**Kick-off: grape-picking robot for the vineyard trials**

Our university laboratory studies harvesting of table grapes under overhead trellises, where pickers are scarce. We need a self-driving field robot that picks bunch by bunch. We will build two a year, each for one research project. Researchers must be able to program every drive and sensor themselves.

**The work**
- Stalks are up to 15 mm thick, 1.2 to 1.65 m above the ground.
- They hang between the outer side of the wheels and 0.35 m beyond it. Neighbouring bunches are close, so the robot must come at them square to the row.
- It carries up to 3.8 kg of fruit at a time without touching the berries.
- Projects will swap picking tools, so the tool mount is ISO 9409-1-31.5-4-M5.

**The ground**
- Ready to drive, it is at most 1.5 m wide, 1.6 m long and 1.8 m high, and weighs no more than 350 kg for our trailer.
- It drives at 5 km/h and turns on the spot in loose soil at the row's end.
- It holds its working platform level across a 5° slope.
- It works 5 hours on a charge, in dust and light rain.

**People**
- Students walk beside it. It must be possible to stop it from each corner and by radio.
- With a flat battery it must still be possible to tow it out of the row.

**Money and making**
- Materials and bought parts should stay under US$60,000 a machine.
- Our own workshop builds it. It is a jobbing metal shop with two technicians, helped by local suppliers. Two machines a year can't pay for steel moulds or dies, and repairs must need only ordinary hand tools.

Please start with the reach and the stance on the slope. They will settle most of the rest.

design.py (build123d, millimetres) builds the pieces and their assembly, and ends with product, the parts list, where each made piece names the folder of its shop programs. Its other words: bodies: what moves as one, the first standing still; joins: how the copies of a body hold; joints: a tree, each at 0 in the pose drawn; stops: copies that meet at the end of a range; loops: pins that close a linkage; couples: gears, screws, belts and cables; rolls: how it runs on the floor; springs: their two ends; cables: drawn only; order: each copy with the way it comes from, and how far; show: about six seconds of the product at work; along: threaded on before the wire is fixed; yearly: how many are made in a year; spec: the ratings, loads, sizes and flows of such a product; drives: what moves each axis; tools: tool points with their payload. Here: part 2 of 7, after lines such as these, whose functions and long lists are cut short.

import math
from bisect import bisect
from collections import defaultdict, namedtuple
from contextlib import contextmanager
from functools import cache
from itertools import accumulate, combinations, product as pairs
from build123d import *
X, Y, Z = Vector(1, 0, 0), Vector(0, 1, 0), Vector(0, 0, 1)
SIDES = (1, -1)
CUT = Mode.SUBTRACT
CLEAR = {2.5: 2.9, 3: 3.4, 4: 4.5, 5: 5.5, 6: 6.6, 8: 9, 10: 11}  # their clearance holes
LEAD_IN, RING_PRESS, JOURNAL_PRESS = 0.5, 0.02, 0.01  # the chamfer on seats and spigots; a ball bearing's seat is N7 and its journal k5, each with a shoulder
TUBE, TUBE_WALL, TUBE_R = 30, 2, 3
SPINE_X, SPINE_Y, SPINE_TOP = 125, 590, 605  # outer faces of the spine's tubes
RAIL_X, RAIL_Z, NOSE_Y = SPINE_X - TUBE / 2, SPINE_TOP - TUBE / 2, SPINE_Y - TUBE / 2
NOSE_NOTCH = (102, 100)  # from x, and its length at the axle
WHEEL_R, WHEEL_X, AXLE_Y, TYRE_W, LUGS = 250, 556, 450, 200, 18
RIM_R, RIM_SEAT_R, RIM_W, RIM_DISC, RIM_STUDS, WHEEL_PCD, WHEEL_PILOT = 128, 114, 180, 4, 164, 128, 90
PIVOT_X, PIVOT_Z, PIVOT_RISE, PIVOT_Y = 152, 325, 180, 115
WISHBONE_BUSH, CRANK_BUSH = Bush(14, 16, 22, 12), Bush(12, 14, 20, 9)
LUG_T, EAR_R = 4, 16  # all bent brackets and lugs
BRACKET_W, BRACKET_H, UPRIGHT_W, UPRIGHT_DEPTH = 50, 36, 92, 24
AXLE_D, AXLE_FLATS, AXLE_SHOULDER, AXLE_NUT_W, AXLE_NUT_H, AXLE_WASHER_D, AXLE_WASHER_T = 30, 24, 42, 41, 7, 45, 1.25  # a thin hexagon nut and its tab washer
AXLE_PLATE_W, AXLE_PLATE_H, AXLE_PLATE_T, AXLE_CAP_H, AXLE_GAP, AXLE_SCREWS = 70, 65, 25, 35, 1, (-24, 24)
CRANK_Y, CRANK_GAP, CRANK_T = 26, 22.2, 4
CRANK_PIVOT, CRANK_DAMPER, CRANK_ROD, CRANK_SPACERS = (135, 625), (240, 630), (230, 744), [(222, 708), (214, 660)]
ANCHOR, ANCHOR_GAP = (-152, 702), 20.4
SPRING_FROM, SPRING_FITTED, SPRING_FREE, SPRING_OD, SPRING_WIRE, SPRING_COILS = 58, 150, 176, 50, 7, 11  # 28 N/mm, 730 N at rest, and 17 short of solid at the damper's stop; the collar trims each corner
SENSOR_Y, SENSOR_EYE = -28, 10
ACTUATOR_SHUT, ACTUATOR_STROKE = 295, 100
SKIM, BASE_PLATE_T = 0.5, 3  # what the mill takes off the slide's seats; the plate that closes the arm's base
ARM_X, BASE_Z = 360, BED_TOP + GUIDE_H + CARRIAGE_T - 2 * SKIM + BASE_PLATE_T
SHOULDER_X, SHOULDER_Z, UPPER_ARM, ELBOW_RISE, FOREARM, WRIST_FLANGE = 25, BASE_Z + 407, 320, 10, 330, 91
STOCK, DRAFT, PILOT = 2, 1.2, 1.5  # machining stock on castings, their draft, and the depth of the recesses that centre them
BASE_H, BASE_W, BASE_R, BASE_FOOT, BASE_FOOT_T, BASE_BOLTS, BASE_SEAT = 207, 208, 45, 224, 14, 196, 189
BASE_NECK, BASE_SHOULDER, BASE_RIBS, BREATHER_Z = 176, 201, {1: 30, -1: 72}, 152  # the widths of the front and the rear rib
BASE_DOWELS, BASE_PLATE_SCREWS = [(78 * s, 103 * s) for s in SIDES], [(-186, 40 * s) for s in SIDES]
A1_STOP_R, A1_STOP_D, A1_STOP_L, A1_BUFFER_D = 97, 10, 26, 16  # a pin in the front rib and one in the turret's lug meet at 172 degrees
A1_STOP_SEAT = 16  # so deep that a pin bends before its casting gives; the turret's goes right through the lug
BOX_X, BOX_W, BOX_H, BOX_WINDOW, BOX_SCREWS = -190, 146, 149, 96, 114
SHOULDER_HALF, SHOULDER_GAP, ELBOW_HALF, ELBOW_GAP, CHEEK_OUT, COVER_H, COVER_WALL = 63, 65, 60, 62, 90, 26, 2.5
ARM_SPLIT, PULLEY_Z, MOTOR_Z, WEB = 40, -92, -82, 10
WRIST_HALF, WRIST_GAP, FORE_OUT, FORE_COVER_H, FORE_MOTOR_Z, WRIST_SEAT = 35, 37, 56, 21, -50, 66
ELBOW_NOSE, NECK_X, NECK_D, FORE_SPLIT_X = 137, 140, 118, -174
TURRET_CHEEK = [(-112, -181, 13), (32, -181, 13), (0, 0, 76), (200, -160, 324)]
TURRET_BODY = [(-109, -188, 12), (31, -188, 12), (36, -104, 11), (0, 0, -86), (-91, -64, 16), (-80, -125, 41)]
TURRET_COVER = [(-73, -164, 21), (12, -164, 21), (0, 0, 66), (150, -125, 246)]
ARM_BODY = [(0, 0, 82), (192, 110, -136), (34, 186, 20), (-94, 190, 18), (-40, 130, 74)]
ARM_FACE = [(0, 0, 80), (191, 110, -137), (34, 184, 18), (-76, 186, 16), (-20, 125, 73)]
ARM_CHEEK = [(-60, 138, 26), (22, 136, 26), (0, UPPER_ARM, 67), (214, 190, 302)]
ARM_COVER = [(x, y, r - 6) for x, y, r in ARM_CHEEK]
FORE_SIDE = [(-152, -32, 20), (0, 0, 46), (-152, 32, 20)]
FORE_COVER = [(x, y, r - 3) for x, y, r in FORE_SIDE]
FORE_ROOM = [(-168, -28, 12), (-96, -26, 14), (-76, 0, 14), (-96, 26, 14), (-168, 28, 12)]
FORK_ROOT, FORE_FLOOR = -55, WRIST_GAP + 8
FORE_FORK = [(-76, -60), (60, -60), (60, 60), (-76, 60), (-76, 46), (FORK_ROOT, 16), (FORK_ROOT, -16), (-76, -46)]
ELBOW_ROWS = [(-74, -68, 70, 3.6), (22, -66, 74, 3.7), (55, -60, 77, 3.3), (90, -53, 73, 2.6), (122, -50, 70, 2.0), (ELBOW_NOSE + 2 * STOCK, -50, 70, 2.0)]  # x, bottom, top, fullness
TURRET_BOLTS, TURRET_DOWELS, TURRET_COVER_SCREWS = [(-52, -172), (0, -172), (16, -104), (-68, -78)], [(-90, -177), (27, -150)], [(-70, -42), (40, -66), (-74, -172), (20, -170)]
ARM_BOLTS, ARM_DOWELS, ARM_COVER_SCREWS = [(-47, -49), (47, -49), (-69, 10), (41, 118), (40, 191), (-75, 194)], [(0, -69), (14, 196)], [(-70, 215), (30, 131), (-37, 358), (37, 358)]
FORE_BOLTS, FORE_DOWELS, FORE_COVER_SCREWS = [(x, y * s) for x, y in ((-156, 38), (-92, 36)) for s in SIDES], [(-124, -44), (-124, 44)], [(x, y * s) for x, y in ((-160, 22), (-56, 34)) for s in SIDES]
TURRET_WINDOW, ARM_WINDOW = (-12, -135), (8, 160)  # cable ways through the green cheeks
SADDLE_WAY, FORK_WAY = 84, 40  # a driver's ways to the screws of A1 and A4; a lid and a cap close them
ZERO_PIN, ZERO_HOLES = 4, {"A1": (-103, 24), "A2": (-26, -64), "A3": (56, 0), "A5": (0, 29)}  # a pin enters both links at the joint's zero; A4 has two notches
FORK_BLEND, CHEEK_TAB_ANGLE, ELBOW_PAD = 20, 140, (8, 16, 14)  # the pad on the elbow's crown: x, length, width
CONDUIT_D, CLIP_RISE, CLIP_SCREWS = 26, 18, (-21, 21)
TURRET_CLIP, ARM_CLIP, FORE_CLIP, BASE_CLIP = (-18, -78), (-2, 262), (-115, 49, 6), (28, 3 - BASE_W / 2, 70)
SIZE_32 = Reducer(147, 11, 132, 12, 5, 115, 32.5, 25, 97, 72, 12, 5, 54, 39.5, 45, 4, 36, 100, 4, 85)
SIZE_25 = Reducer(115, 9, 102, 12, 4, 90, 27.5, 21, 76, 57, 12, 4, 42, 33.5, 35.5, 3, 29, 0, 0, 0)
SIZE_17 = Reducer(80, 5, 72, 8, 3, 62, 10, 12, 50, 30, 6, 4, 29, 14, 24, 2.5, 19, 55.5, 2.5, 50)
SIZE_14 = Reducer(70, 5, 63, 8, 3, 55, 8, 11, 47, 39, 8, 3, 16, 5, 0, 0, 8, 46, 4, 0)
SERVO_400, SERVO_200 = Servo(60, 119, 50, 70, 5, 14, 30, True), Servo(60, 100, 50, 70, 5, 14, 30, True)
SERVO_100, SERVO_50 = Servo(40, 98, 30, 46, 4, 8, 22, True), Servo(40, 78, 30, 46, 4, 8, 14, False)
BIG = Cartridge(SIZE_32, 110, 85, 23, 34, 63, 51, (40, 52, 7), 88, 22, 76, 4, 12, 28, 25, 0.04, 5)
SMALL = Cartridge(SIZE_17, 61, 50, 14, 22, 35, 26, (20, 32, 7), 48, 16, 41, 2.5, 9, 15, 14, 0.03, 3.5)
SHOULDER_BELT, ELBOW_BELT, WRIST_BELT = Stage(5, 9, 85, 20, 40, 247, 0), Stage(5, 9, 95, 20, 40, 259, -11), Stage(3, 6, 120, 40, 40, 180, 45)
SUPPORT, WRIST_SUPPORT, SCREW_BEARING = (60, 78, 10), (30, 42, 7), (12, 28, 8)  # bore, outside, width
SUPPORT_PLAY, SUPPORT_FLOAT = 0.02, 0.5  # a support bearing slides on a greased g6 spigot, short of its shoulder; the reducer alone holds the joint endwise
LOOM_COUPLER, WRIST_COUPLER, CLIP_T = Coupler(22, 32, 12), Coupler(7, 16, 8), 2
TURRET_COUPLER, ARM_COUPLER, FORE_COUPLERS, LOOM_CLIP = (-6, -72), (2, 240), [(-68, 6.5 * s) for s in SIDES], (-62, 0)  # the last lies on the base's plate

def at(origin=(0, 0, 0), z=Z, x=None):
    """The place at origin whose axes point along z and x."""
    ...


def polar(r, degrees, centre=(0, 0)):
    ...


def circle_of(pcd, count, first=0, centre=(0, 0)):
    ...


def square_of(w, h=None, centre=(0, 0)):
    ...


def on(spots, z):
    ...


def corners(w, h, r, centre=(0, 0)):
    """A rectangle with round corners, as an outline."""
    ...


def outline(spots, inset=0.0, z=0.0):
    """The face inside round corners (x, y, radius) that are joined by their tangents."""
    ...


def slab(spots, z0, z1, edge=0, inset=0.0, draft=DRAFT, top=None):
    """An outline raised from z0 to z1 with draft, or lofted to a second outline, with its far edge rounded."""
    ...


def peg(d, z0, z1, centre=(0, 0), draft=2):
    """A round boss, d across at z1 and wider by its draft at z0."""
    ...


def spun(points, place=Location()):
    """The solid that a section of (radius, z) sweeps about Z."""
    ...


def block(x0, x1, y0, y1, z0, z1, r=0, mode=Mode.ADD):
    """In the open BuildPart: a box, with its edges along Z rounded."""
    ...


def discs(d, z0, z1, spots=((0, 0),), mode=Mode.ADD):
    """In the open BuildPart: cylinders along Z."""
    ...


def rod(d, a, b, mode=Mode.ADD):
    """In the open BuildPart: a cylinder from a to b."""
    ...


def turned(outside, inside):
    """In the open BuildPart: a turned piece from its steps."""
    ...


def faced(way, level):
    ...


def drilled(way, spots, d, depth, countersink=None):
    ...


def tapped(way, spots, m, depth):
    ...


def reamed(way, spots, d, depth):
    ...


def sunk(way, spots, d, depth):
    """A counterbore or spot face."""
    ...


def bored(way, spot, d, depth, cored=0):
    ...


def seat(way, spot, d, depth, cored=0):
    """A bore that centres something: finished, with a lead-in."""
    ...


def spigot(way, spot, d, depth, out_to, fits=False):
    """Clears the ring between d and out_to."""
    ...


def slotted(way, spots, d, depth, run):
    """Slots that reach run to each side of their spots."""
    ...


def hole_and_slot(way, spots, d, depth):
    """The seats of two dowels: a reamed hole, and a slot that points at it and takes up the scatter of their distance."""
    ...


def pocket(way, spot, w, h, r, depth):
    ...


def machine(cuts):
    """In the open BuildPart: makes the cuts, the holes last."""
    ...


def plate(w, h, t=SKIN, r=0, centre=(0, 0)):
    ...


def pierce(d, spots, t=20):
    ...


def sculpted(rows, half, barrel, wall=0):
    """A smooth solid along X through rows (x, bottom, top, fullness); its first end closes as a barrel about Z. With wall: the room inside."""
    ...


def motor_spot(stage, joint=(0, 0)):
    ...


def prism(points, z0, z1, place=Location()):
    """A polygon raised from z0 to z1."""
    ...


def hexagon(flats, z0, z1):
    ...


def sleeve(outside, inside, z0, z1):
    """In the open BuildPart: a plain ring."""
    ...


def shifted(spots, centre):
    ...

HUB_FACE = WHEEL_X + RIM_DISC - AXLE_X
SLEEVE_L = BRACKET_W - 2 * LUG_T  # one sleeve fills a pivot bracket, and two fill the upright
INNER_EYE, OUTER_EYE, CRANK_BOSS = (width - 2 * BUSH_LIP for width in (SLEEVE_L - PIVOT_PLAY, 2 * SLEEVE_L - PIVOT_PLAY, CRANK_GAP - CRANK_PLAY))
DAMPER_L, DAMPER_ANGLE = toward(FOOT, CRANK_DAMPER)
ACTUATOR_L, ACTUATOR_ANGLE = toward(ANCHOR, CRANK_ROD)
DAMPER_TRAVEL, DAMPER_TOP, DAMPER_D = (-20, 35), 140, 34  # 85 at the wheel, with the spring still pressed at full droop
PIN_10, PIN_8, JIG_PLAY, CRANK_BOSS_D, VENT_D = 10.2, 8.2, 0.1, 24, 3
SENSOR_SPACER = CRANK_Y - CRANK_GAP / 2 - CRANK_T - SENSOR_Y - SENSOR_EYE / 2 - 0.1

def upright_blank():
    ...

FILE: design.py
UPRIGHT_CUTS = [drilled(Y, [(s * PIVOT_RISE / 2, UPRIGHT_W / 2, UPRIGHT_DEPTH) for s in SIDES], PIN_10, UPRIGHT_W + 1)]


@cache
def make_upright():
    with BuildPart() as part:
        add(upright_blank())
        machine(UPRIGHT_CUTS)
    return part.part


def two_flats(d, flats, z0, z1):
    return peg(d, z0, z1, draft=0) & prism(square_of(flats, 2 * d), z0, z1)


def axle_seat(way):
    """The notch in which a flat of the axle lies."""
    return pocket(way, tuple(Z * AXLE_PLATE_T / 2 - way * AXLE_GAP / 2), AXLE_D + 0.4, AXLE_PLATE_T + 14, 6, (AXLE_FLATS - AXLE_GAP) / 2)


AXLE_PLATE_CUTS = [axle_seat(-Y), tapped(-Y, [(x, AXLE_GAP / 2, AXLE_PLATE_T / 2) for x in AXLE_SCREWS], 10, 22)]
AXLE_CAP_CUTS = [axle_seat(Y), drilled(Y, [(x, -AXLE_GAP / 2, AXLE_PLATE_T / 2) for x in AXLE_SCREWS], CLEAR[10], AXLE_CAP_H + 1)]


@cache
def axle_jaw_blank(side, height):
    with BuildPart() as part:
        block(-AXLE_PLATE_W / 2, AXLE_PLATE_W / 2, side * AXLE_GAP / 2, side * (AXLE_GAP / 2 + height), 0, AXLE_PLATE_T)
    return part.part


@cache
def make_axle_plate():
    with BuildPart() as part:
        add(axle_jaw_blank(1, AXLE_PLATE_H))
        machine(AXLE_PLATE_CUTS)
    return part.part


@cache
def make_axle_cap():
    with BuildPart() as part:
        add(axle_jaw_blank(-1, AXLE_CAP_H))
        machine(AXLE_CAP_CUTS)
    return part.part


@cache
def make_crank_plate():
    with BuildPart() as part:
        add(slab([(*CRANK_PIVOT, 15), (*CRANK_DAMPER, 16), (*CRANK_ROD, 14), (CRANK_PIVOT[0] - 36, CRANK_PIVOT[1] + 126, -105)], 0, CRANK_T, draft=0))
        pierce(PIN_10, [CRANK_DAMPER])
        pierce(PIN_8, [CRANK_PIVOT, CRANK_ROD, *CRANK_SPACERS])
    return part.part


CRANK_SPACER_STEPS = [(14, 0, CRANK_GAP)], [(PIN_8, 0, CRANK_GAP)]
SENSOR_SPACER_STEPS = [(16, 0, SENSOR_SPACER)], [(PIN_10, 0, SENSOR_SPACER)]
PIVOT_SLEEVE_STEPS = [(WISHBONE_BUSH.bore - 0.05, 0, SLEEVE_L)], [(PIN_10, 0, SLEEVE_L)]
CRANK_SLEEVE_STEPS = [(CRANK_BUSH.bore - 0.05, 0, CRANK_GAP)], [(PIN_8, 0, CRANK_GAP)]
CRANK_BOSS_STEPS = [(CRANK_BOSS_D, -CRANK_BOSS / 2, CRANK_BOSS / 2)], [(CRANK_BUSH.od, -CRANK_BOSS / 2, CRANK_BOSS / 2)]


@cache
def make_crank_spacer():
    with BuildPart() as part:
        turned(*CRANK_SPACER_STEPS)
    return part.part


@cache
def make_sensor_spacer():
    with BuildPart() as part:
        turned(*SENSOR_SPACER_STEPS)
    return part.part


@cache
def make_pivot_sleeve():
    with BuildPart() as part:
        turned(*PIVOT_SLEEVE_STEPS)
    return part.part


@cache
def make_crank_sleeve():
    with BuildPart() as part:
        turned(*CRANK_SLEEVE_STEPS)
    return part.part


@cache
def make_crank_boss():
    with BuildPart() as part:
        turned(*CRANK_BOSS_STEPS)
    return part.part


STAND_T = 6


def over_rail(side):
    """In the open BuildPart: the notch by which a stand sits on the spine's upper rail."""
    block(0, side * SPINE_X, RAIL_Z - TUBE, SPINE_TOP, -1, 2 * STAND_T, mode=CUT)


@cache
def make_crank_stand():
    with BuildPart() as part:
        add(slab([(NOSE_NOTCH[0] + 4, SPINE_TOP, 3), (SPINE_X, RAIL_Z - 9, 3), (SPINE_X + 26, RAIL_Z - 9, 3), (*CRANK_PIVOT, 20)], 0, STAND_T, draft=0))
        over_rail(1)
        pierce(CRANK_BOSS_D + 0.2, [CRANK_PIVOT])
    return part.part


@cache
def make_anchor_plate():
    x, z = ANCHOR
    with BuildPart() as part:
        add(slab([(x, z, EAR_R), (x - 12, SPINE_TOP, 4), (-SPINE_X - 10, RAIL_Z - 9, 3), (-SPINE_X, RAIL_Z - 9, 3)], 0, LUG_T, draft=0))
        add(prism([(x, SPINE_TOP), (-NOSE_NOTCH[0] - 1, SPINE_TOP), (-NOSE_NOTCH[0] - 1, SPINE_TOP + 12), (x + 16, z - 30), (x, z - 30)], 0, LUG_T))  # gusset
        over_rail(-1)
        pierce(PIN_8 + JIG_PLAY, [ANCHOR])
    return part.part


ANCHOR_WEB = 66


@cache
def make_anchor_web():
    with BuildPart() as part:
        plate(ANCHOR_WEB, ANCHOR_GAP, LUG_T, 1)
    return part.part


@cache
def make_spring():
    with BuildPart() as part:
        sleeve(SPRING_OD, SPRING_OD - 2 * SPRING_WIRE, 0, SPRING_FITTED)
    return part.part


def eye_end(d, width, hole, centre):
    """In the open BuildPart: a round eye across Y."""
    ends = [Vector(centre) + Y * s * width / 2 for s in SIDES]
    rod(d, *ends)
    rod(hole, ends[0] + Y * d, ends[1] - Y * d, CUT)


PISTON_Z = -DAMPER_TOP - 8 + DAMPER_TRAVEL[0]


@cache
def make_damper_rod():
    """The damper hangs along -Z from its top eye."""
    with BuildPart() as part:
        add(spun([(0, -6), (10, -6), (10, 8 - SPRING_FROM), (SPRING_OD / 2 + 1, 5 - SPRING_FROM), (SPRING_OD / 2 + 1, -SPRING_FROM), (17.5, -SPRING_FROM), (17.5, -SPRING_FROM - 4), (6, -SPRING_FROM - 4), (6, PISTON_Z), (11, PISTON_Z), (11, PISTON_Z - 8), (0, PISTON_Z - 8)]))
        eye_end(25, CRANK_GAP - 0.2, 10.05, (0, 0, 0))
    return part.part


DAMPER_THREAD = (-SPRING_FROM - SPRING_FITTED + 10, -SPRING_FROM - SPRING_FITTED - 20)


@cache
def make_damper_body():
    floor = PISTON_Z - 8 - DAMPER_TRAVEL[1]
    with BuildPart() as part:
        add(spun([(6.05, -DAMPER_TOP), (DAMPER_D / 2, -DAMPER_TOP), (DAMPER_D / 2, DAMPER_THREAD[1]), (14, DAMPER_THREAD[1] - 3), (14, 26 - DAMPER_L), (9, 21 - DAMPER_L), (9, 6 - DAMPER_L), (0, 6 - DAMPER_L), (0, floor), (11.05, floor), (11.05, -DAMPER_TOP - 8), (6.05, -DAMPER_TOP - 8)]))
        eye_end(25, CRANK_GAP - 0.2, 10.05, (0, 0, -DAMPER_L))
    return part.part


@cache
def make_spring_collar():
    with BuildPart() as part:
        sleeve(SPRING_OD + 2, DAMPER_D, -9, 0)
        discs(5, -10, 1, circle_of(SPRING_OD + 3, 8), CUT)
    return part.part


@cache
def make_sensor_rod():
    with BuildPart() as part:
        discs(6, -6, -DAMPER_TOP)
        eye_end(18, SENSOR_EYE, 10.05, (0, 0, 0))
    return part.part


@cache
def make_sensor_body():
    with BuildPart() as part:
        sleeve(15, 6.1, -65, -DAMPER_TOP - 40)
        discs(15, -DAMPER_TOP - 40, 20 - DAMPER_L)
        discs(8, 20 - DAMPER_L, 6 - DAMPER_L)
        eye_end(18, SENSOR_EYE, 10.05, (0, 0, -DAMPER_L))
    return part.part


ACTUATOR_NOSE, ACTUATOR_OUT = ACTUATOR_SHUT - 27, ACTUATOR_L - ACTUATOR_SHUT


@cache
def make_actuator_case():
    """Along X from the rear pin, the motor on top."""
    with BuildPart() as part:
        add(slab(corners(38, 38, 4), 70, ACTUATOR_NOSE - 4, draft=0).moved(at(z=X)))
        add(slab([(-14, -15, 6), (14, -15, 6), (0, 42, 20.5)], 20, 76, 3, draft=0).moved(at(z=X)))
        add(spun([(0, 76), (19, 76), (19, 174), (15, 180), (0, 180)], at((0, 0, 42), X)))
        add(slab(corners(39, 39, 4.5), ACTUATOR_NOSE - 10, ACTUATOR_NOSE - 4, draft=0).moved(at(z=X)))  # the end cap, and the heads of its screws
        add([peg(5, ACTUATOR_NOSE - 4, ACTUATOR_NOSE - 2.5, spot, 0).moved(at(z=X)) for spot in square_of(28)])
        rod(30, (ACTUATOR_NOSE - 4, 0, 0), (ACTUATOR_NOSE, 0, 0))
        block(6, 20, -10, 10, -10, 10)
        eye_end(20, ANCHOR_GAP - 0.4, 8.05, (0, 0, 0))
        rod(26.1, (ACTUATOR_NOSE - 22 - ACTUATOR_STROKE, 0, 0), (ACTUATOR_NOSE - 10, 0, 0), CUT)
        rod(20.1, (ACTUATOR_NOSE - 10, 0, 0), (ACTUATOR_NOSE, 0, 0), CUT)
    return part.part


@cache
def make_actuator_rod():
    nut = ACTUATOR_NOSE - 22 - ACTUATOR_STROKE + ACTUATOR_OUT
    with BuildPart() as part:
        rod(20, (nut, 0, 0), (ACTUATOR_L + 10, 0, 0))
        rod(26, (nut, 0, 0), (nut + 12, 0, 0))
        rod(8.05, (ACTUATOR_L, -11, 0), (ACTUATOR_L, 11, 0), CUT)
    return part.part


AXLE_NUT_Z = -AXLE_PLATE_T - LUG_T
AXLE_END = AXLE_NUT_Z - AXLE_WASHER_T - AXLE_NUT_H - 3
HUB_BACK = HUB_FACE - 150


@cache
def make_hub_axle():
    """Along Z from the axle plate, with the stator."""
    with BuildPart() as part:
        add(two_flats(AXLE_D, AXLE_FLATS, AXLE_END, 0).rotate(Axis.Z, 90))
        discs(AXLE_SHOULDER, 0, HUB_FACE - 4)
        discs(138, HUB_BACK + 42.2, HUB_FACE - 20.2)
    return part.part


@cache
def make_hub_shell():
    bore = AXLE_SHOULDER / 2 + 0.05
    cone = [(r, HUB_BACK + z) for r, z in ((70, 42), (bore, 42), (bore, 0), (30, 0), (34, 10), (62, 22), (66, 30), (77.5, 30), (77.5, 38), (75, 39))]
    with BuildPart() as part:
        add(spun([*cone, (75, HUB_FACE - 16), (77.5, HUB_FACE - 15), (77.5, HUB_FACE), (WHEEL_PILOT / 2, HUB_FACE), (WHEEL_PILOT / 2, HUB_FACE + 10),
                  (WHEEL_PILOT / 2 - 14, HUB_FACE + 16), (0, HUB_FACE + 16), (0, HUB_FACE - 3.8), (bore, HUB_FACE - 3.8), (bore, HUB_FACE - 20), (70, HUB_FACE - 20)]))
        discs(7, HUB_BACK + 27, HUB_BACK + 30, circle_of(144, 8))  # the heads of its cover's screws
        discs(8, HUB_FACE - 14, HUB_FACE, circle_of(WHEEL_PCD, 6), CUT)
    return part.part


@cache
def make_axle_nut():
    """One flat lies along X, at the washer's tab."""
    with BuildPart() as part:
        add(hexagon(AXLE_NUT_W, 0, AXLE_NUT_H).rotate(Axis.Z, 30))
        pierce(AXLE_D, [(0, 0)])
    return part.part


@cache
def make_tab_washer():
    """Keyed by the axle's flats. One tab is bent up against a flat of the tightened nut; the others are left off"""
    r = AXLE_NUT_W / 2 + 0.2
    with BuildPart() as part:
        discs(AXLE_WASHER_D, 0, AXLE_WASHER_T)
        block(r, r + AXLE_WASHER_T, -2.4, 2.4, 0, AXLE_WASHER_T + 4)
        add(two_flats(AXLE_D + 0.2, AXLE_FLATS + 0.2, -1, 2).rotate(Axis.Z, 90), mode=CUT)
    return part.part


@cache
def make_rim():
    half, well = RIM_W / 2, RIM_SEAT_R - 12
    outer = [(RIM_R, half), (RIM_R, half - 4), (RIM_SEAT_R, half - 4), (RIM_SEAT_R, half - 24), (well, half - 38)]
    inner = [(well - 3, half - 37), (RIM_SEAT_R - 3, half - 23), (RIM_SEAT_R - 3, half - 4), (RIM_SEAT_R + 1, half)]
    other = lambda points: [(r, -z) for r, z in points[::-1]]
    disc = [(well - 3, RIM_DISC), (WHEEL_PILOT / 2 + 0.1, RIM_DISC), (WHEEL_PILOT / 2 + 0.1, 2 * RIM_DISC), (well - 14, 2 * RIM_DISC), (well - 3, 2 * RIM_DISC + 10)]
    with BuildPart() as part:
        add(spun(outer + other(outer) + other(inner) + disc + inner))
        discs(CLEAR[8], 0, 4 * RIM_DISC, circle_of(WHEEL_PCD, 6), CUT)
        for spot in circle_of(RIM_STUDS, 6, 30):  # the studs and nuts that hold the rim's halves together
            add(hexagon(13, 2 * RIM_DISC, 2 * RIM_DISC + 8).moved(Pos(*spot)))
            discs(8, 2 * RIM_DISC, 2 * RIM_DISC + 16, [spot])
        rod(7, (0, well - 1, half - 48), (0, well - 16, half - 24))  # the valve
    return part.part


def tyre_section(bead, wall, shoulder, crown):
    """The ring inside a side wall, through bead, widest point and shoulder (radius, half width), and a round crown."""
    half = [Vector(r, 0, w) for r, w in (bead, wall, shoulder)]
    other = [Vector(p.X, 0, -p.Z) for p in half]
    edges = [Edge.make_three_point_arc(*half), Edge.make_three_point_arc(half[2], (crown, 0, 0), other[2]), Edge.make_three_point_arc(*other[::-1]), Edge.make_line(other[0], half[0])]
    return Solid.revolve(Face(Wire(edges)), 360, Axis.Z)


@cache
def make_tyre():
    half, bead = TYRE_W / 2, RIM_W / 2 - 4
    with BuildPart() as part:
        add(tyre_section((RIM_R, bead + 3), (RIM_R + 34, half - 2), (WHEEL_R - 54, half - 13), WHEEL_R - 16))
        sleeve(2 * RIM_R + 2, 2 * RIM_SEAT_R, -bead, bead)
        sleeve(2 * RIM_R + 30, 2 * RIM_R + 24, 3 - half, half - 3)  # a rib on each side wall guards the rim
        for s in SIDES:  # chevron lugs; the two rows are half a pitch apart
            bar = lambda y, wide, end: [(x, y, z * s) for x, z in ((46 + wide, -12), (46 - wide, -12), (-28 - wide, 62), (3 - end / 2 - wide, end), (3 - end / 2 + wide, end), (-28 + wide, 62))]
            root, top = bar(WHEEL_R - 80, 22, half - 12), bar(WHEEL_R + 2, 8, half - 6)
            flanks = [[root[k - 1], root[k], top[k], top[k - 1]] for k in range(len(root))]
            lug = Solid(Shell([Face(Wire.make_polygon(points)) for points in (root, top, *flanks)])) & peg(2 * WHEEL_R, -TYRE_W, TYRE_W, draft=0)
            out = Vector(*polar(1, 98))
            lug = lug.split(Plane(out * WHEEL_R + Z * s * 24, z_dir=out + Z * s * 0.58), Keep.BOTTOM)  # its shoulder
            add([lug.rotate(Axis.Z, 360 * (k + (s > 0) / 2) / LUGS) for k in range(LUGS)])
        air = [(RIM_SEAT_R - 1, bead - 16), (RIM_R + 30, half - 12), (WHEEL_R - 62, half - 23), (WHEEL_R - 29, 28)]
        add(spun(air + [(r, -z) for r, z in air[::-1]]), mode=CUT)
    return part.part


# ---------------------------------------------------------------- Arm castings

SHOULDER_SEAT, ELBOW_SEAT = PULLEY_Z + SIZE_32.tail, PULLEY_Z + SIZE_25.tail  # Z of the reducers' seats
SHOULDER_OUT, ELBOW_OUT, WRIST_OUT = SHOULDER_SEAT + SIZE_32.out, ELBOW_SEAT + SIZE_25.out, PILOT - WRIST_HALF  # Z of their outputs
FORE_SEAT, ROLL_SEAT, FORE_BACK = WRIST_OUT - SIZE_17.out, NECK_X - SIZE_17.out, NECK_X - FOREARM
TURRET_FOOT = BASE_Z + BASE_SEAT + SIZE_32.out - SHOULDER_Z
ELBOW = (0, UPPER_ARM)
SHOULDER_MOTOR, ELBOW_MOTOR, WRIST_MOTOR = motor_spot(SHOULDER_BELT), motor_spot(ELBOW_BELT, ELBOW), motor_spot(WRIST_BELT)
ARM_LEAN = 2 * ARM_SPLIT * math.tan(math.radians(DRAFT))  # what the draft takes off the upper arm at its open side
RING_SCREWS = circle_of(166, 4, 45)
PORT_Z = BOX_H / 2 + 2


def flange_spots(unit, centre=(0, 0)):
    return circle_of(unit.pcd, unit.screws, 180 / unit.screws, centre)


def output_spots(unit, centre=(0, 0)):
    return circle_of(unit.out_pcd, unit.out_screws, 180 / unit.out_screws, centre)


def servo_spots(servo, centre=(0, 0), turn=0):
    return circle_of(servo.pcd, 4, 45 + turn, centre)


def motor_pads(servo, stage, centre, face):
    """In the open BuildPart of a cored room: leaves four pads for a motor's flange."""
    add([peg(3 * servo.m, face - 1, face + STOCK, spot) for spot in servo_spots(servo, centre, stage.turn)], mode=CUT)


def motor_mount(servo, stage, centre, inner, outer):
    """Spot faces on a motor's pads, and slots along the belt for its pilot and screws."""
    run, wall = (*polar(1.5, stage.angle), 0), inner - outer + 1
    return [sunk(Z, on(servo_spots(servo, centre, stage.turn), inner + STOCK), 3 * servo.m + 3, STOCK),
            slotted(-Z, [(*centre, outer)], servo.pilot + 0.1, wall, run),
            slotted(-Z, on(servo_spots(servo, centre, stage.turn), outer), CLEAR[servo.m] + 0.5, wall, run)]


def clip_reach(coupler):
    """From a clipped plug's axis to the clip's screw."""
    return coupler.d / 2 + CLIP_T + 5


def clip_screws(centre):
    """The screws of the two clips of a coupler that lies along Y."""
    return [(centre[0] + clip_reach(LOOM_COUPLER), centre[1] + s * LOOM_COUPLER.half / 2) for s in SIDES]


FORE_CLIP_SCREWS = [(x + WRIST_COUPLER.half / 2, y + math.copysign(clip_reach(WRIST_COUPLER), y)) for x, y in FORE_COUPLERS]
BASE_CLIP_SCREW = (LOOM_CLIP[0], LOOM_CLIP[1] + clip_reach(LOOM_COUPLER))


def support_spigot(bearing, centre, foot, face, way_d):
    """The hollow spigot of a green cheek: it enters the link's support bearing, whose outer side lies at face."""
    bore, outside, width = bearing
    return [bored(-Z, (*centre, face - width - STOCK), bore + 8, STOCK),
            spigot(-Z, (*centre, face - width), bore + (outside - bore) / 4, foot - face + width, bore + 30),
            spigot(-Z, (*centre, face - width), bore - SUPPORT_PLAY, width + SUPPORT_FLOAT, bore + 12, fits=True),
            bored(-Z, (*centre, face - width), way_d, foot - face + width + 14, way_d - 8)]


@cache
def base_blank():
    """Outside and room of the base as cast."""
    with BuildPart() as outside:
        add(slab(corners(BASE_FOOT, BASE_FOOT, 14), -STOCK, BASE_FOOT_T, 3))
        add(slab(corners(BASE_W, BASE_W, BASE_R), 0, BASE_SHOULDER, 8))
        add([slab(corners(31, width, 8, (s * (BASE_FOOT / 2 - 16), 0)), BASE_FOOT_T - 4, BASE_SHOULDER, 2) for s, width in BASE_RIBS.items()])
        add(peg(BASE_NECK, BASE_SHOULDER, BASE_H + STOCK))
        add(slab(corners(150, BOX_W, 8, (BOX_X + 75 - STOCK - 3, 0)), -STOCK, BOX_H, 4))
    with BuildPart() as room:
        add(slab(corners(BASE_W, BASE_W, BASE_R), -STOCK, BASE_SHOULDER - 7, 5, inset=6))
        add(slab(corners(130, BOX_W - 12, 10, (BOX_X + 65 + 8, 0)), -STOCK, BOX_H - 6, 4))
        add(slab(corners(30, BASE_RIBS[-1] - 16, 6, (25 - BASE_FOOT / 2, 0)), BOX_H - 12, BASE_SHOULDER - 9, 3))  # the rear rib is hollow, for an even wall
        add(peg(SIZE_32.od + 16, BASE_H, BASE_SEAT - 16), mode=CUT)
        block(0, BASE_W / 2, -12, 12, BASE_SHOULDER - A1_STOP_SEAT - 10, BASE_H, mode=CUT)  # under the stop pin
        add(spun([(0, 0), (SIZE_32.body / 2 - 3, 0), (SIZE_32.body / 2 - 3, BASE_SEAT + STOCK), (SIZE_32.od / 2 - 1, BASE_SEAT + STOCK), (SIZE_32.od / 2 - 1, BASE_H + STOCK), (0, BASE_H + STOCK)]))
        block(BASE_CLIP[0] - 16, BASE_CLIP[0] + 16, -BASE_W / 2 + 12, -BASE_W / 2, BASE_CLIP[2] - 34, BASE_CLIP[2] + 34, mode=CUT)
    return outside.part, room.part


BASE_CUTS = [
    faced(-Z, 0),
    faced(Z, BASE_H),
    bored(Z, (0, 0, BASE_H), SIZE_32.od + 4, BASE_H - BASE_SEAT, SIZE_32.body - 8),
    seat(Z, (0, 0, BASE_SEAT), SIZE_32.body + 0.04, 18, SIZE_32.body - 8),
    tapped(Z, on(flange_spots(SIZE_32), BASE_SEAT), SIZE_32.m, 11),
    tapped(Z, on(RING_SCREWS, BASE_H), 3, 8),
    reamed(Z, [(A1_STOP_R, 0, BASE_SHOULDER)], A1_STOP_D, A1_STOP_SEAT + 1),
    reamed(Z, [(*ZERO_HOLES["A1"], BASE_SHOULDER)], ZERO_PIN, 6),
    drilled(-Z, on(square_of(BASE_BOLTS), 0), CLEAR[8], BASE_FOOT_T + 1),
    *hole_and_slot(-Z, on(BASE_DOWELS, 0), 6, 7),
    tapped(-Z, on(BASE_PLATE_SCREWS, 0), 3, 8),
    faced(-X, BOX_X),
    pocket(-X, (BOX_X, 0, PORT_Z), BOX_WINDOW, BOX_WINDOW, 11, 14),
    tapped(-X, [(BOX_X, y, z) for y, z in square_of(BOX_SCREWS, centre=(0, PORT_Z))], 4, 12),
    pocket(-Y, tuple(Vector(BASE_CLIP) - Y * 3), 24, 64, 6, 3),
    tapped(-Y, [tuple(Vector(BASE_CLIP) + Z * k) for k in CLIP_SCREWS], 4, 12),
]
BREATHER_WAY = Vector(*polar(1, 225))
BREATHER_AT = (*polar(BASE_R - BREATHER_Z * math.tan(math.radians(DRAFT)) + 0.1, 225, (BASE_R - BASE_W / 2,) * 2), BREATHER_Z)
BREATHER_CUTS = [tapped(BREATHER_WAY, [BREATHER_AT], 6, 9)]


def casting(blank, cuts):
    """In the open BuildPart: a casting, less its cored room, machined."""
    outside, room = blank
    add(outside)
    if room:
        add(room, mode=CUT)
    machine(cuts)


@cache
def make_arm_base():
    with BuildPart() as part:
        casting(base_blank(), BASE_CUTS + BREATHER_CUTS)
    return part.part


BASE_PLATE_CUTS = [drilled(-Z, on([*BASE_PLATE_SCREWS, BASE_CLIP_SCREW], 0), CLEAR[3], BASE_PLATE_T + 1, 6.8)]


@cache
def base_plate_blank():
    with BuildPart() as part:
        plate(BASE_FOOT, BASE_FOOT, BASE_PLATE_T, 14)
        block(BOX_X - 3, 0, -BOX_W / 2, BOX_W / 2, 0, BASE_PLATE_T, 6)
        pierce(CLEAR[8], square_of(BASE_BOLTS))
        pierce(6.4, BASE_DOWELS)
    return part.part


@cache
def make_base_plate():
    with BuildPart() as part:
        add(base_plate_blank())
        machine(BASE_PLATE_CUTS)
    return part.part


@cache
def make_breather():
    with BuildPart() as part:
        discs(6, -6, 0)
        add(hexagon(8, 0, 2))
        discs(7.5, 2, 3)
    return part.part


@cache
def make_stop_buffer():
    with BuildPart() as part:
        sleeve(A1_BUFFER_D, A1_STOP_D - 0.2, 0, A1_STOP_L - A1_STOP_SEAT)
    return part.part


def saddle_way(d):
    return peg(d, -110, -40, draft=0).moved(at((-SHOULDER_X, 0, 0), Y))


@cache
def turret_blank():
    with BuildPart() as outside:
        add(slab(TURRET_CHEEK, -SHOULDER_GAP, -CHEEK_OUT - STOCK, 8))
        add(slab(TURRET_BODY, -SHOULDER_GAP, SHOULDER_GAP + STOCK))
        add(slab(corners(160, 24, 10, (-39, -188)), -SHOULDER_GAP, -CHEEK_OUT + 6, 3))
        add([slab(corners(26, 20, 4, (-SHOULDER_X - A1_STOP_R, -187)), -SHOULDER_GAP, z, 2) for z in (14, -SHOULDER_GAP - 6)])  # the lug of the stop pin
        add(peg(SIZE_32.od - 1, -SHOULDER_GAP, SHOULDER_SEAT + STOCK))
        add([peg(SIZE_32.body - 8, z, -SHOULDER_GAP) for z in (-CHEEK_OUT - STOCK, SHOULDER_SEAT + STOCK)], mode=CUT)
    with BuildPart() as room:
        add(slab(TURRET_BODY, SHOULDER_GAP + STOCK, MOTOR_Z - 1, inset=8.5, draft=0))
        motor_pads(SERVO_400, SHOULDER_BELT, SHOULDER_MOTOR, MOTOR_Z)
        add(saddle_way(SADDLE_WAY))
        block(-130, 60, -210, TURRET_FOOT + WEB + STOCK, -100, 100, mode=CUT)
        add([peg(18, SHOULDER_GAP + STOCK, 46, spot) for spot in TURRET_BOLTS + TURRET_DOWELS], mode=CUT)
    return outside.part, room.part


TURRET_FLAT = (-118, -144)  # the flat with two threads in the turret's back

TURRET_CUTS = [
    faced(-Z, -CHEEK_OUT),
    faced(Z, SHOULDER_GAP),
    bored(Z, (0, 0, SHOULDER_SEAT + STOCK), SIZE_32.od + 4, STOCK, SIZE_32.body - 10),
    seat(Z, (0, 0, SHOULDER_SEAT), SIZE_32.body + 0.04, CHEEK_OUT + SHOULDER_SEAT + 1, SIZE_32.body - 10),
    tapped(Z, on(flange_spots(SIZE_32), SHOULDER_SEAT), SIZE_32.m, 11),
    *motor_mount(SERVO_400, SHOULDER_BELT, SHOULDER_MOTOR, MOTOR_Z, -CHEEK_OUT),
    tapped(-Z, on(TURRET_COVER_SCREWS, -CHEEK_OUT), 4, 12),
    tapped(Z, on(TURRET_BOLTS, SHOULDER_GAP), 6, 13),
    reamed(Z, on(TURRET_DOWELS, SHOULDER_GAP), 5, 7),
    faced(-Y, TURRET_FOOT - PILOT),
    seat(-Y, (-SHOULDER_X, TURRET_FOOT - PILOT, 0), SIZE_32.out_d + 0.04, PILOT),
    seat(-Y, (-SHOULDER_X, TURRET_FOOT, 0), BIG.guard + 0.04, WEB + 3),
    drilled(-Y, [(x - SHOULDER_X, TURRET_FOOT, z) for x, z in output_spots(SIZE_32)], CLEAR[SIZE_32.out_m], WEB + 3),
    reamed(-Y, [(-SHOULDER_X - A1_STOP_R, TURRET_FOOT - PILOT, 0)], A1_STOP_D, A1_STOP_SEAT + 1),
    reamed(-Y, [(ZERO_HOLES["A1"][0] - SHOULDER_X, TURRET_FOOT - PILOT, -ZERO_HOLES["A1"][1])], ZERO_PIN, 18),
    sunk(Y, [(x - SHOULDER_X, TURRET_FOOT + WEB + STOCK, z) for x, z in output_spots(SIZE_32)], 10, STOCK),
    pocket(-X, (TURRET_FLAT[0] - 4, TURRET_FLAT[1], 0), 64, 80, 11, 4),
    tapped(-X, [(TURRET_FLAT[0], TURRET_FLAT[1] - 18, 16 * s) for s in SIDES], 5, 8),
]


@cache
def make_turret():
    with BuildPart() as part:
        casting(turret_blank(), TURRET_CUTS)
    return part.part


@cache
def make_saddle_lid():
    """Bonded into the turret's saddle with sealant, and cut free for service"""
    skin = lambda inset: slab(TURRET_BODY, -SHOULDER_GAP, SHOULDER_GAP + STOCK, inset=inset)
    with BuildPart() as part:
        add((saddle_way(SADDLE_WAY + 10) & skin(-1.5)) - skin(0))
        add((saddle_way(SADDLE_WAY - 2) & skin(-1)) - skin(2.5))
    return part.part


def cover_room(cover, screws, z0, z1):
    """The hollow of a green cheek under its cover, between the bosses of the cover's screws."""
    return slab(cover, z1, z0, 4, inset=10, draft=2).cut(*[peg(15, z0 - 1, z1 + 1, spot) for spot in screws])


@cache
def turret_cheek_blank():
    foot, floor = SHOULDER_GAP - STOCK, SHOULDER_GAP + WEB
    with BuildPart() as outside:
        add(slab(TURRET_CHEEK, foot, CHEEK_OUT + STOCK, 8))
        add(peg(SUPPORT[0] + 7, foot, SHOULDER_HALF - SUPPORT[2] - STOCK))
        add(cover_room(TURRET_COVER, TURRET_COVER_SCREWS, floor, CHEEK_OUT + STOCK), mode=CUT)
        add([peg(38, z, foot) for z in (floor, SHOULDER_HALF - SUPPORT[2] - STOCK)], mode=CUT)
    return outside.part, None


TURRET_CHEEK_CUTS = [
    faced(Z, CHEEK_OUT),
    sunk(Z, on(TURRET_BOLTS, CHEEK_OUT), 12, CHEEK_OUT - SHOULDER_GAP - 9),
    tapped(Z, on(TURRET_COVER_SCREWS, CHEEK_OUT), 4, 10),
    tapped(Z, on(clip_screws(TURRET_COUPLER), SHOULDER_GAP + WEB), 3, 7),
    spigot(-Z, (0, 0, SHOULDER_GAP - STOCK), SUPPORT[0] + 20, STOCK, 470),
    *support_spigot(SUPPORT, (0, 0), SHOULDER_GAP, SHOULDER_HALF - 1, 46),
    bored(-Z, (*TURRET_WINDOW, SHOULDER_GAP), 40, WEB + 1),
    drilled(-Z, on(TURRET_BOLTS, SHOULDER_GAP), CLEAR[6], 10),
    reamed(-Z, on(TURRET_DOWELS, SHOULDER_GAP), 5.03, 7),
    reamed(-Z, [(*ZERO_HOLES["A2"], SHOULDER_GAP)], ZERO_PIN, WEB + 1),
]


@cache
def make_turret_cheek():
    with BuildPart() as part:
        casting(turret_cheek_blank(), TURRET_CHEEK_CUTS)
    return part.part


def fork_blend(side):
    """In the open BuildPart: the hollow blend from the top of the upper arm's body into a cheek."""
    (x1, y, r), (x0, _, _) = ARM_FACE[2:4]
    centre = (x0, y + r + 2 + FORK_BLEND, side * (ELBOW_GAP - FORK_BLEND + 0.5))
    corner = prism([(y + r - 2, centre[2] + side * 2), (y + r - 2, side * (ELBOW_GAP + 1)), (centre[1], side * (ELBOW_GAP + 1)), (centre[1], centre[2] + side * 2)], x0, x1, at(z=X))
    add(corner - Solid.make_cylinder(FORK_BLEND, x1 - x0, Plane(centre, z_dir=X)))


@cache
def upper_arm_blank():
    with BuildPart() as outside:
        add(slab(ARM_BODY, -ARM_SPLIT, ARM_SPLIT + STOCK))
        add(slab(ARM_BODY, -ARM_SPLIT, -SHOULDER_HALF, top=ARM_FACE))
        add(slab(ARM_CHEEK, -ELBOW_GAP, -CHEEK_OUT - STOCK, 7))
        add(slab(corners(20, 14, 3, (ARM_CHEEK[2][2], 0)), -ELBOW_GAP, -ELBOW_GAP - 16, 2).moved(Pos(*ELBOW) * Rot(0, 0, CHEEK_TAB_ANGLE)))
        fork_blend(-1)
        add(peg(SIZE_25.od - 1, -ELBOW_GAP, ELBOW_SEAT + STOCK, ELBOW))
        add(peg(SIZE_32.od - 4, -SHOULDER_HALF, SHOULDER_OUT - PILOT - STOCK), mode=CUT)
        add(peg(SIZE_25.body - 8, -CHEEK_OUT - STOCK, ELBOW_SEAT + STOCK, ELBOW), mode=CUT)
        add(slab(corners(84, 42, 12, (-8, 234)), -CHEEK_OUT - STOCK, -ELBOW_GAP - 8, 4, draft=3), mode=CUT)
    with BuildPart() as room:
        add(slab(ARM_BODY, ARM_SPLIT + STOCK, -ARM_SPLIT, inset=7.5, draft=0))
        add(slab(ARM_BODY, -ARM_SPLIT, 6 - SHOULDER_HALF, inset=7.5, top=ARM_FACE))
        add(peg(SIZE_32.od + 14, -SHOULDER_HALF, SHOULDER_OUT + WEB + STOCK, draft=0), mode=CUT)
        add(slab(corners(SERVO_200.square + 10, SERVO_200.square + 10, 12), ARM_SPLIT + STOCK, MOTOR_Z - 1, draft=0).moved(Pos(*ELBOW_MOTOR) * Rot(0, 0, ELBOW_BELT.turn)))
        motor_pads(SERVO_200, ELBOW_BELT, ELBOW_MOTOR, MOTOR_Z)
        add([peg(20, ARM_SPLIT + STOCK, 20, spot, 0) for spot in ARM_BOLTS + ARM_DOWELS], mode=CUT)
    return outside.part, room.part


UPPER_ARM_CUTS = [
    faced(-Z, -CHEEK_OUT),
    bored(-Z, (0, 0, -SHOULDER_HALF), SIZE_32.od + 4, SHOULDER_HALF + SHOULDER_OUT - PILOT),
    seat(-Z, (0, 0, SHOULDER_OUT - PILOT), SIZE_32.out_d + 0.04, PILOT),
    drilled(-Z, on(output_spots(SIZE_32), SHOULDER_OUT), CLEAR[SIZE_32.out_m], WEB + 3),
    tapped(-Z, on(ARM_COVER_SCREWS, -CHEEK_OUT), 4, 10),
    faced(Z, ARM_SPLIT),
    bored(Z, (0, 0, SHOULDER_OUT + WEB + STOCK), 86, STOCK),
    bored(Z, (*ELBOW, ELBOW_SEAT + STOCK), SIZE_25.od + 4, STOCK, SIZE_25.body - 10),
    seat(Z, (*ELBOW, ELBOW_SEAT), SIZE_25.body + 0.04, CHEEK_OUT + ELBOW_SEAT + 1, SIZE_25.body - 10),
    tapped(Z, on(flange_spots(SIZE_25, ELBOW), ELBOW_SEAT), SIZE_25.m, 9),
    *motor_mount(SERVO_200, ELBOW_BELT, ELBOW_MOTOR, MOTOR_Z, -CHEEK_OUT),
    tapped(Z, on(ARM_BOLTS, ARM_SPLIT), 6, 13),
    reamed(Z, on(ARM_DOWELS, ARM_SPLIT), 5, 7),
]


@cache
def make_upper_arm():
    with BuildPart() as part:
        casting(upper_arm_blank(), UPPER_ARM_CUTS)
    return part.part


@cache
def arm_cheek_blank():
    floor, tip = ELBOW_GAP + WEB, ELBOW_HALF - 1 - SUPPORT[2] - STOCK
    with BuildPart() as outside:
        add(slab(ARM_BODY, ARM_SPLIT - STOCK, SHOULDER_HALF, inset=ARM_LEAN, top=ARM_FACE))
        add(slab(ARM_CHEEK, ELBOW_GAP, CHEEK_OUT + STOCK, 7))
        fork_blend(1)
        add(peg(SUPPORT[0] + 7, ELBOW_GAP, tip, ELBOW))
        add(cover_room(ARM_COVER, ARM_COVER_SCREWS, floor, CHEEK_OUT + STOCK), mode=CUT)
        add(peg(38, floor, tip, ELBOW), mode=CUT)
        add(peg(SUPPORT[1] - 14, SHOULDER_HALF, ARM_SPLIT - STOCK), mode=CUT)
    with BuildPart() as room:
        add(slab(ARM_BODY, ARM_SPLIT - STOCK, SHOULDER_HALF - 8, inset=13, top=ARM_FACE))
        add([peg(19, SHOULDER_HALF, ARM_SPLIT - STOCK - 1, spot) for spot in ARM_BOLTS + ARM_DOWELS], mode=CUT)
        add(peg(SUPPORT[1] + 14, SHOULDER_HALF, ARM_SPLIT - STOCK - 1), mode=CUT)
    return outside.part, room.part


ARM_CHEEK_CUTS = [
    faced(Z, CHEEK_OUT),
    bored(Z, (0, 0, SHOULDER_HALF), SUPPORT[1] + 12, 1, SUPPORT[1] - 16),
    seat(Z, (0, 0, SHOULDER_HALF - 1), SUPPORT[1] - RING_PRESS, SUPPORT[2], SUPPORT[1] - 16),
    bored(Z, (0, 0, SHOULDER_HALF - 1 - SUPPORT[2]), SUPPORT[1] - 6, 15, SUPPORT[1] - 16),
    sunk(Z, on(ARM_BOLTS, CHEEK_OUT), 12, CHEEK_OUT - ARM_SPLIT - 14),
    bored(Z, (*ARM_WINDOW, CHEEK_OUT), 36, CHEEK_OUT - SHOULDER_HALF + 10),
    tapped(Z, on(ARM_COVER_SCREWS, CHEEK_OUT), 4, 10),
    tapped(Z, on(clip_screws(ARM_COUPLER), ELBOW_GAP + WEB), 3, 7),
    reamed(Z, [(*ZERO_HOLES["A2"], SHOULDER_HALF)], ZERO_PIN, 4),
    reamed(Z, on(shifted([ZERO_HOLES["A3"]], ELBOW), CHEEK_OUT), ZERO_PIN, CHEEK_OUT - ELBOW_GAP + 1),
    faced(-Z, ARM_SPLIT),
    *support_spigot(SUPPORT, ELBOW, ELBOW_GAP, ELBOW_HALF - 1, 46),
    drilled(-Z, on(ARM_BOLTS, ARM_SPLIT), CLEAR[6], 15),
    *hole_and_slot(-Z, on(ARM_DOWELS, ARM_SPLIT), 5, 7),
]


@cache
def make_arm_cheek():
    with BuildPart() as part:
        casting(arm_cheek_blank(), ARM_CHEEK_CUTS)
    return part.part


def end_draft(x, way):
    """In the open BuildPart: takes off what lies beyond x, with draft to both sides of XY."""
    lean = way * 100 * math.tan(math.radians(DRAFT))
    add(prism([(x, 0), (x - lean, 100), (x + way * 20, 100), (x + way * 20, -100), (x - lean, -100)], -100, 100, at(z=-Y)), mode=CUT)


@cache
def elbow_blank():
    with BuildPart() as outside:
        add(sculpted(ELBOW_ROWS, ELBOW_HALF, 70))
        add([slab(corners(ELBOW_PAD[1], 8, 2, (ELBOW_PAD[0], ELBOW_ROWS[1][2] - 2)), 0, s * ELBOW_PAD[2] / 2, 1, draft=2) for s in SIDES])
        end_draft(ELBOW_ROWS[0][0] + 1, -1)
        end_draft(ELBOW_NOSE + STOCK + 1, 1)
        add(peg(SIZE_25.od - 4, -ELBOW_HALF - 1, ELBOW_OUT - PILOT - STOCK), mode=CUT)
    with BuildPart() as room:
        add(sculpted(ELBOW_ROWS, ELBOW_HALF, 70, wall=6))
        block(ROLL_SEAT - 13, 200, -100, 100, -100, 100, mode=CUT)
        add(peg(SIZE_25.od + 26, -ELBOW_HALF, ELBOW_OUT + WEB + STOCK, draft=0), mode=CUT)
        add(peg(SUPPORT[1] + 14, ELBOW_HALF, ELBOW_HALF - 17), mode=CUT)
        add(peg(12, ELBOW_HALF, ELBOW_HALF - 10, ZERO_HOLES["A3"]), mode=CUT)
        discs(SUPPORT[1] - 14, 0, ELBOW_HALF + 1)
        add(spun([(0, 90), (SIZE_17.body / 2 - 3, 90), (SIZE_17.body / 2 - 3, ELBOW_NOSE + 2 * STOCK), (0, ELBOW_NOSE + 2 * STOCK)], at((0, ELBOW_RISE, 0), X)))
    return outside.part, room.part


ELBOW_CUTS = [
    bored(-Z, (0, 0, -ELBOW_HALF), SIZE_25.od + 4, ELBOW_HALF + ELBOW_OUT - PILOT),
    seat(-Z, (0, 0, ELBOW_OUT - PILOT), SIZE_25.out_d + 0.04, PILOT),
    drilled(-Z, on(output_spots(SIZE_25), ELBOW_OUT), CLEAR[SIZE_25.out_m], WEB + 3),
    bored(Z, (0, 0, ELBOW_HALF), SUPPORT[1] + 12, 1, SUPPORT[1] - 16),
    seat(Z, (0, 0, ELBOW_HALF - 1), SUPPORT[1] - RING_PRESS, SUPPORT[2], SUPPORT[1] - 16),
    bored(Z, (0, 0, ELBOW_HALF - 1 - SUPPORT[2]), SUPPORT[1] - 6, 8, SUPPORT[1] - 16),
    bored(Z, (0, 0, ELBOW_OUT + WEB + STOCK), SUPPORT[1] - 10, STOCK),
    reamed(Z, [(*ZERO_HOLES["A3"], ELBOW_HALF)], ZERO_PIN, 4),
    faced(X, ELBOW_NOSE),
    slotted(X, [(ELBOW_NOSE, ELBOW_RISE + NECK_D / 2 + 2, 0)], ZERO_PIN, 4, Y * 3),
    bored(X, (ELBOW_NOSE, ELBOW_RISE, 0), SIZE_17.od + 2, ELBOW_NOSE - ROLL_SEAT, SIZE_17.body - 8),
    seat(X, (ROLL_SEAT, ELBOW_RISE, 0), SIZE_17.body + 0.04, 14, SIZE_17.body - 8),
    tapped(X, [(ROLL_SEAT, y + ELBOW_RISE, z) for y, z in flange_spots(SIZE_17)], SIZE_17.m, 9),
]


@cache
def make_elbow_housing():
    with BuildPart() as part:
        casting(elbow_blank(), ELBOW_CUTS)
    return part.part


@cache
def forearm_blank():
    back = FORE_BACK - PILOT - 2 * STOCK
    with BuildPart() as outside:
        add(slab(FORE_SIDE, 0, -FORE_OUT - STOCK, 5, inset=-0.8))
        add(slab(FORE_SIDE, 0, WRIST_GAP + STOCK, inset=-0.8))
        add(spun([(0, back), (NECK_D / 2, back), (NECK_D / 2, FORE_SPLIT_X - 4), (NECK_D / 2 - 4, FORE_SPLIT_X + 8), (NECK_D / 2 - 16, FORE_SPLIT_X + 30), (0, FORE_SPLIT_X + 30)], at(z=X)))
        end_draft(back + 1, -1)
    with BuildPart() as room:
        add(slab(FORE_ROOM, NECK_D / 2 - 22, FORE_MOTOR_Z - 1, draft=0))
        motor_pads(SERVO_100, WRIST_BELT, WRIST_MOTOR, FORE_MOTOR_Z)
        block(FORE_BACK, FORE_SPLIT_X + 8, -50, 50, -34, -60, mode=CUT)
        add(slab([(max(x, FORE_SPLIT_X + 6 + r), y, r) for x, y, r in FORE_ROOM], 0, NECK_D / 2 + 1, draft=0))
        add([peg(12, NECK_D / 2 + 2, 20, spot, 0) for spot in FORE_BOLTS + FORE_DOWELS], mode=CUT)
        add([peg(14, -FORE_OUT, -40, spot, 0) for spot in FORE_COVER_SCREWS[:2]], mode=CUT)
        add(Solid.extrude(Face(Wire.make_polygon(on(FORE_FORK, -WRIST_GAP))), (0, 0, NECK_D / 2 + 1 + WRIST_GAP)))
        discs(SIZE_17.body - 8, -FORE_OUT - STOCK - 1, 0)
    return outside.part, room.part


FOREARM_CUTS = [
    pocket(-Z, (FORE_SPLIT_X + 130, 0, -FORE_OUT - 3), 260, 160, 11, 3),
    tapped(-Z, on(FORE_COVER_SCREWS, -FORE_OUT), 3, 9),
    pocket(Z, (FORE_SPLIT_X + 70, 0, NECK_D / 2), 140, 160, 11, NECK_D / 2 - WRIST_GAP),
    bored(Z, (0, 0, -WRIST_GAP), SIZE_17.od + 2, -WRIST_GAP - FORE_SEAT, SIZE_17.body - 10),
    seat(Z, (0, 0, FORE_SEAT), SIZE_17.body + 0.04, FORE_OUT + FORE_SEAT + 1, SIZE_17.body - 10),
    tapped(Z, on(flange_spots(SIZE_17), FORE_SEAT), SIZE_17.m, 7),
    *motor_mount(SERVO_100, WRIST_BELT, WRIST_MOTOR, FORE_MOTOR_Z, -FORE_OUT),
    tapped(Z, on(FORE_BOLTS, WRIST_GAP), 4, 10),
    reamed(Z, on(FORE_DOWELS, WRIST_GAP), 4, 7),
    faced(-X, FORE_BACK - PILOT),
    seat(-X, (FORE_BACK - PILOT, 0, 0), SIZE_17.out_d + 0.04, PILOT),
    reamed(-X, [(FORE_BACK, 0, 0)], SMALL.guard + 0.03, WEB + 1),
    drilled(-X, [(FORE_BACK, y, z) for y, z in output_spots(SIZE_17)], CLEAR[SIZE_17.out_m], WEB + 1),
    slotted(-X, [(FORE_BACK - PILOT, NECK_D / 2 + 2, 0)], ZERO_PIN, 4, Y * 3),
    bored(X, (FORK_ROOT, 0, 0), FORK_WAY, 22),
    pocket(Y, tuple(Vector(FORE_CLIP) + Y * 3), 24, 66, 6, 3),
    tapped(Y, [tuple(Vector(FORE_CLIP) + Z * k) for k in CLIP_SCREWS], 4, 12),
]


@cache
def make_forearm():
    with BuildPart() as part:
        casting(forearm_blank(), FOREARM_CUTS)
    return part.part


@cache
def make_fork_cap():
    with BuildPart() as part:
        sleeve(FORK_WAY + 0.3, FORK_WAY - 4, -7, 0)  # a steel cup in a rubber skin, oversize as in DIN 3760
        discs(FORK_WAY - 4, -1.5, 0)
    return part.part


@cache
def fore_cheek_blank():
    foot = WRIST_GAP - STOCK
    with BuildPart() as outside:
        add(slab(FORE_SIDE, foot, FORE_OUT + STOCK, 4))
        add(peg(WRIST_SUPPORT[0] + 7, foot, WRIST_HALF - WRIST_SUPPORT[2] - STOCK))
        add(slab(FORE_SIDE, FORE_OUT + STOCK, FORE_FLOOR, 3, inset=10, draft=2).cut(*[peg(12, foot, FORE_OUT + 3, spot) for spot in FORE_COVER_SCREWS]), mode=CUT)
    return outside.part, None


FORE_CHEEK_CUTS = [
    faced(Z, FORE_OUT),
    sunk(Z, on(FORE_BOLTS, FORE_OUT), 8, FORE_OUT - WRIST_GAP - 8),
    tapped(Z, on(FORE_COVER_SCREWS, FORE_OUT), 3, 9),
    tapped(Z, on(FORE_CLIP_SCREWS, FORE_FLOOR), 3, 5),
    spigot(-Z, (0, 0, WRIST_GAP - STOCK), WRIST_SUPPORT[0] + 20, STOCK, 370),
    *support_spigot(WRIST_SUPPORT, (0, 0), WRIST_GAP, WRIST_HALF, 22)[:-1],
    bored(-Z, (0, 0, WRIST_HALF - WRIST_SUPPORT[2]), 22, 18),
    pocket(-Z, (WRIST_MOTOR[0] - 3, 0, WRIST_GAP), 58, 50, 6, 9),
    drilled(-Z, on(FORE_BOLTS, WRIST_GAP), CLEAR[4], 9),
    reamed(-Z, on(FORE_DOWELS, WRIST_GAP), 4.03, 7),
    reamed(-Z, [(*ZERO_HOLES["A5"], WRIST_GAP)], ZERO_PIN, 9),
]


@cache
def make_forearm_cheek():
    with BuildPart() as part:
        casting(fore_cheek_blank(), FORE_CHEEK_CUTS)
    return part.part


WRIST_CUTS = [
    seat(Z, (0, 0, WRIST_HALF), WRIST_SUPPORT[1] - RING_PRESS, WRIST_SUPPORT[2]),
    bored(Z, (0, 0, WRIST_HALF - WRIST_SUPPORT[2]), WRIST_SUPPORT[1] - 4, WRIST_HALF - WRIST_SUPPORT[2] + 28),
    reamed(Z, [(*ZERO_HOLES["A5"], WRIST_HALF)], ZERO_PIN, 6),
    seat(-Z, (0, 0, -WRIST_HALF), SIZE_17.out_d + 0.04, PILOT),
    drilled(-Z, on(output_spots(SIZE_17), WRIST_OUT), CLEAR[SIZE_17.out_m], 7),
    spigot(X, (WRIST_SEAT, 0, 0), SIZE_14.od - 0.4, 18, 112),
    bored(X, (WRIST_SEAT, 0, 0), SIZE_14.body - 0.6, WRIST_SEAT + 26),
    seat(X, (WRIST_SEAT, 0, 0), SIZE_14.body + 0.04, SIZE_14.depth + 1, SIZE_14.body - 0.6),
    tapped(X, [(WRIST_SEAT, y, z) for y, z in flange_spots(SIZE_14)], SIZE_14.m, 9),
]
WRIST_OUTLINE = [(0, 0, 42), (WRIST_SEAT - 0.5, -34.5, 0.5), (WRIST_SEAT - 0.5, 34.5, 0.5)]


@cache
def make_wrist_housing():
    with BuildPart() as part:
        extrude(outline(WRIST_OUTLINE, z=-WRIST_HALF), 2 * WRIST_HALF, dir=Z)
        machine(WRIST_CUTS)
    return part.part


def cover(spots, screws, m, height, edge, clip=None):
    """In the open BuildPart: a domed cover on XY, with sunk screws, and with two bosses inside for a conduit clip. Its rim is bedded on silicone gasket compound."""
    skin = slab(spots, 0, height, edge, draft=5)
    add(skin)
    room = slab(spots, 0, height - COVER_WALL, edge - COVER_WALL, inset=COVER_WALL, draft=5)
    clips = [(clip[0] + k, clip[1]) for k in CLIP_SCREWS] if clip else []
    add(room.cut(*[peg(2 * m + 4, -1, height, spot, 0) for spot in screws], *[peg(9, height - 10, height, spot, 0) for spot in clips]), mode=CUT)
    discs(CLEAR[m], -1, height, screws, CUT)
    discs(2 * m, 2 * m, height + 1, screws, CUT)
    if clips:
        discs(2.8, height - 11, height + 1, clips, CUT)


@cache
def make_near_turret_cover():
    with BuildPart() as part:
        cover(TURRET_COVER, TURRET_COVER_SCREWS, 4, COVER_H, 15, TURRET_CLIP)
    return part.part


@cache
def make_far_turret_cover():
    with BuildPart() as part:
        cover(TURRET_COVER, TURRET_COVER_SCREWS, 4, COVER_H, 12)
        mirror(about=Plane.XY, mode=Mode.REPLACE)
    return part.part


@cache
def make_near_arm_cover():
    with BuildPart() as part:
        cover(ARM_COVER, ARM_COVER_SCREWS, 4, COVER_H, 15, ARM_CLIP)
    return part.part


@cache
def make_far_arm_cover():
    with BuildPart() as part:
        cover(ARM_COVER, ARM_COVER_SCREWS, 4, COVER_H, 15)
        mirror(about=Plane.XY, mode=Mode.REPLACE)
    return part.part


@cache
def make_forearm_cover():
    with BuildPart() as part:
        cover(FORE_COVER, FORE_COVER_SCREWS, 3, FORE_COVER_H, 12)
    return part.part



SLIP, GUARD_TUBE_WALL, LEAD_GROOVE = 0.04, 1, (7, 3.6)  # the play of a pilot or a bonded seat; a motor's lead lies in the groove while its drive passes its seat


def tail_spots(unit):
    return circle_of(unit.tail_pcd, 6) if unit.tail_pcd else []


def back_spots(unit):
    return circle_of(unit.back_pcd, 4, 45) if unit.back_pcd else []


def flatted(d, z0, z1):
    """A motor's shaft, with its flat toward +X."""
    return peg(d, z0, z1, draft=0) - prism(square_of(d, centre=(d - d / 12, 0)), z0 - 1, z1 + 1)
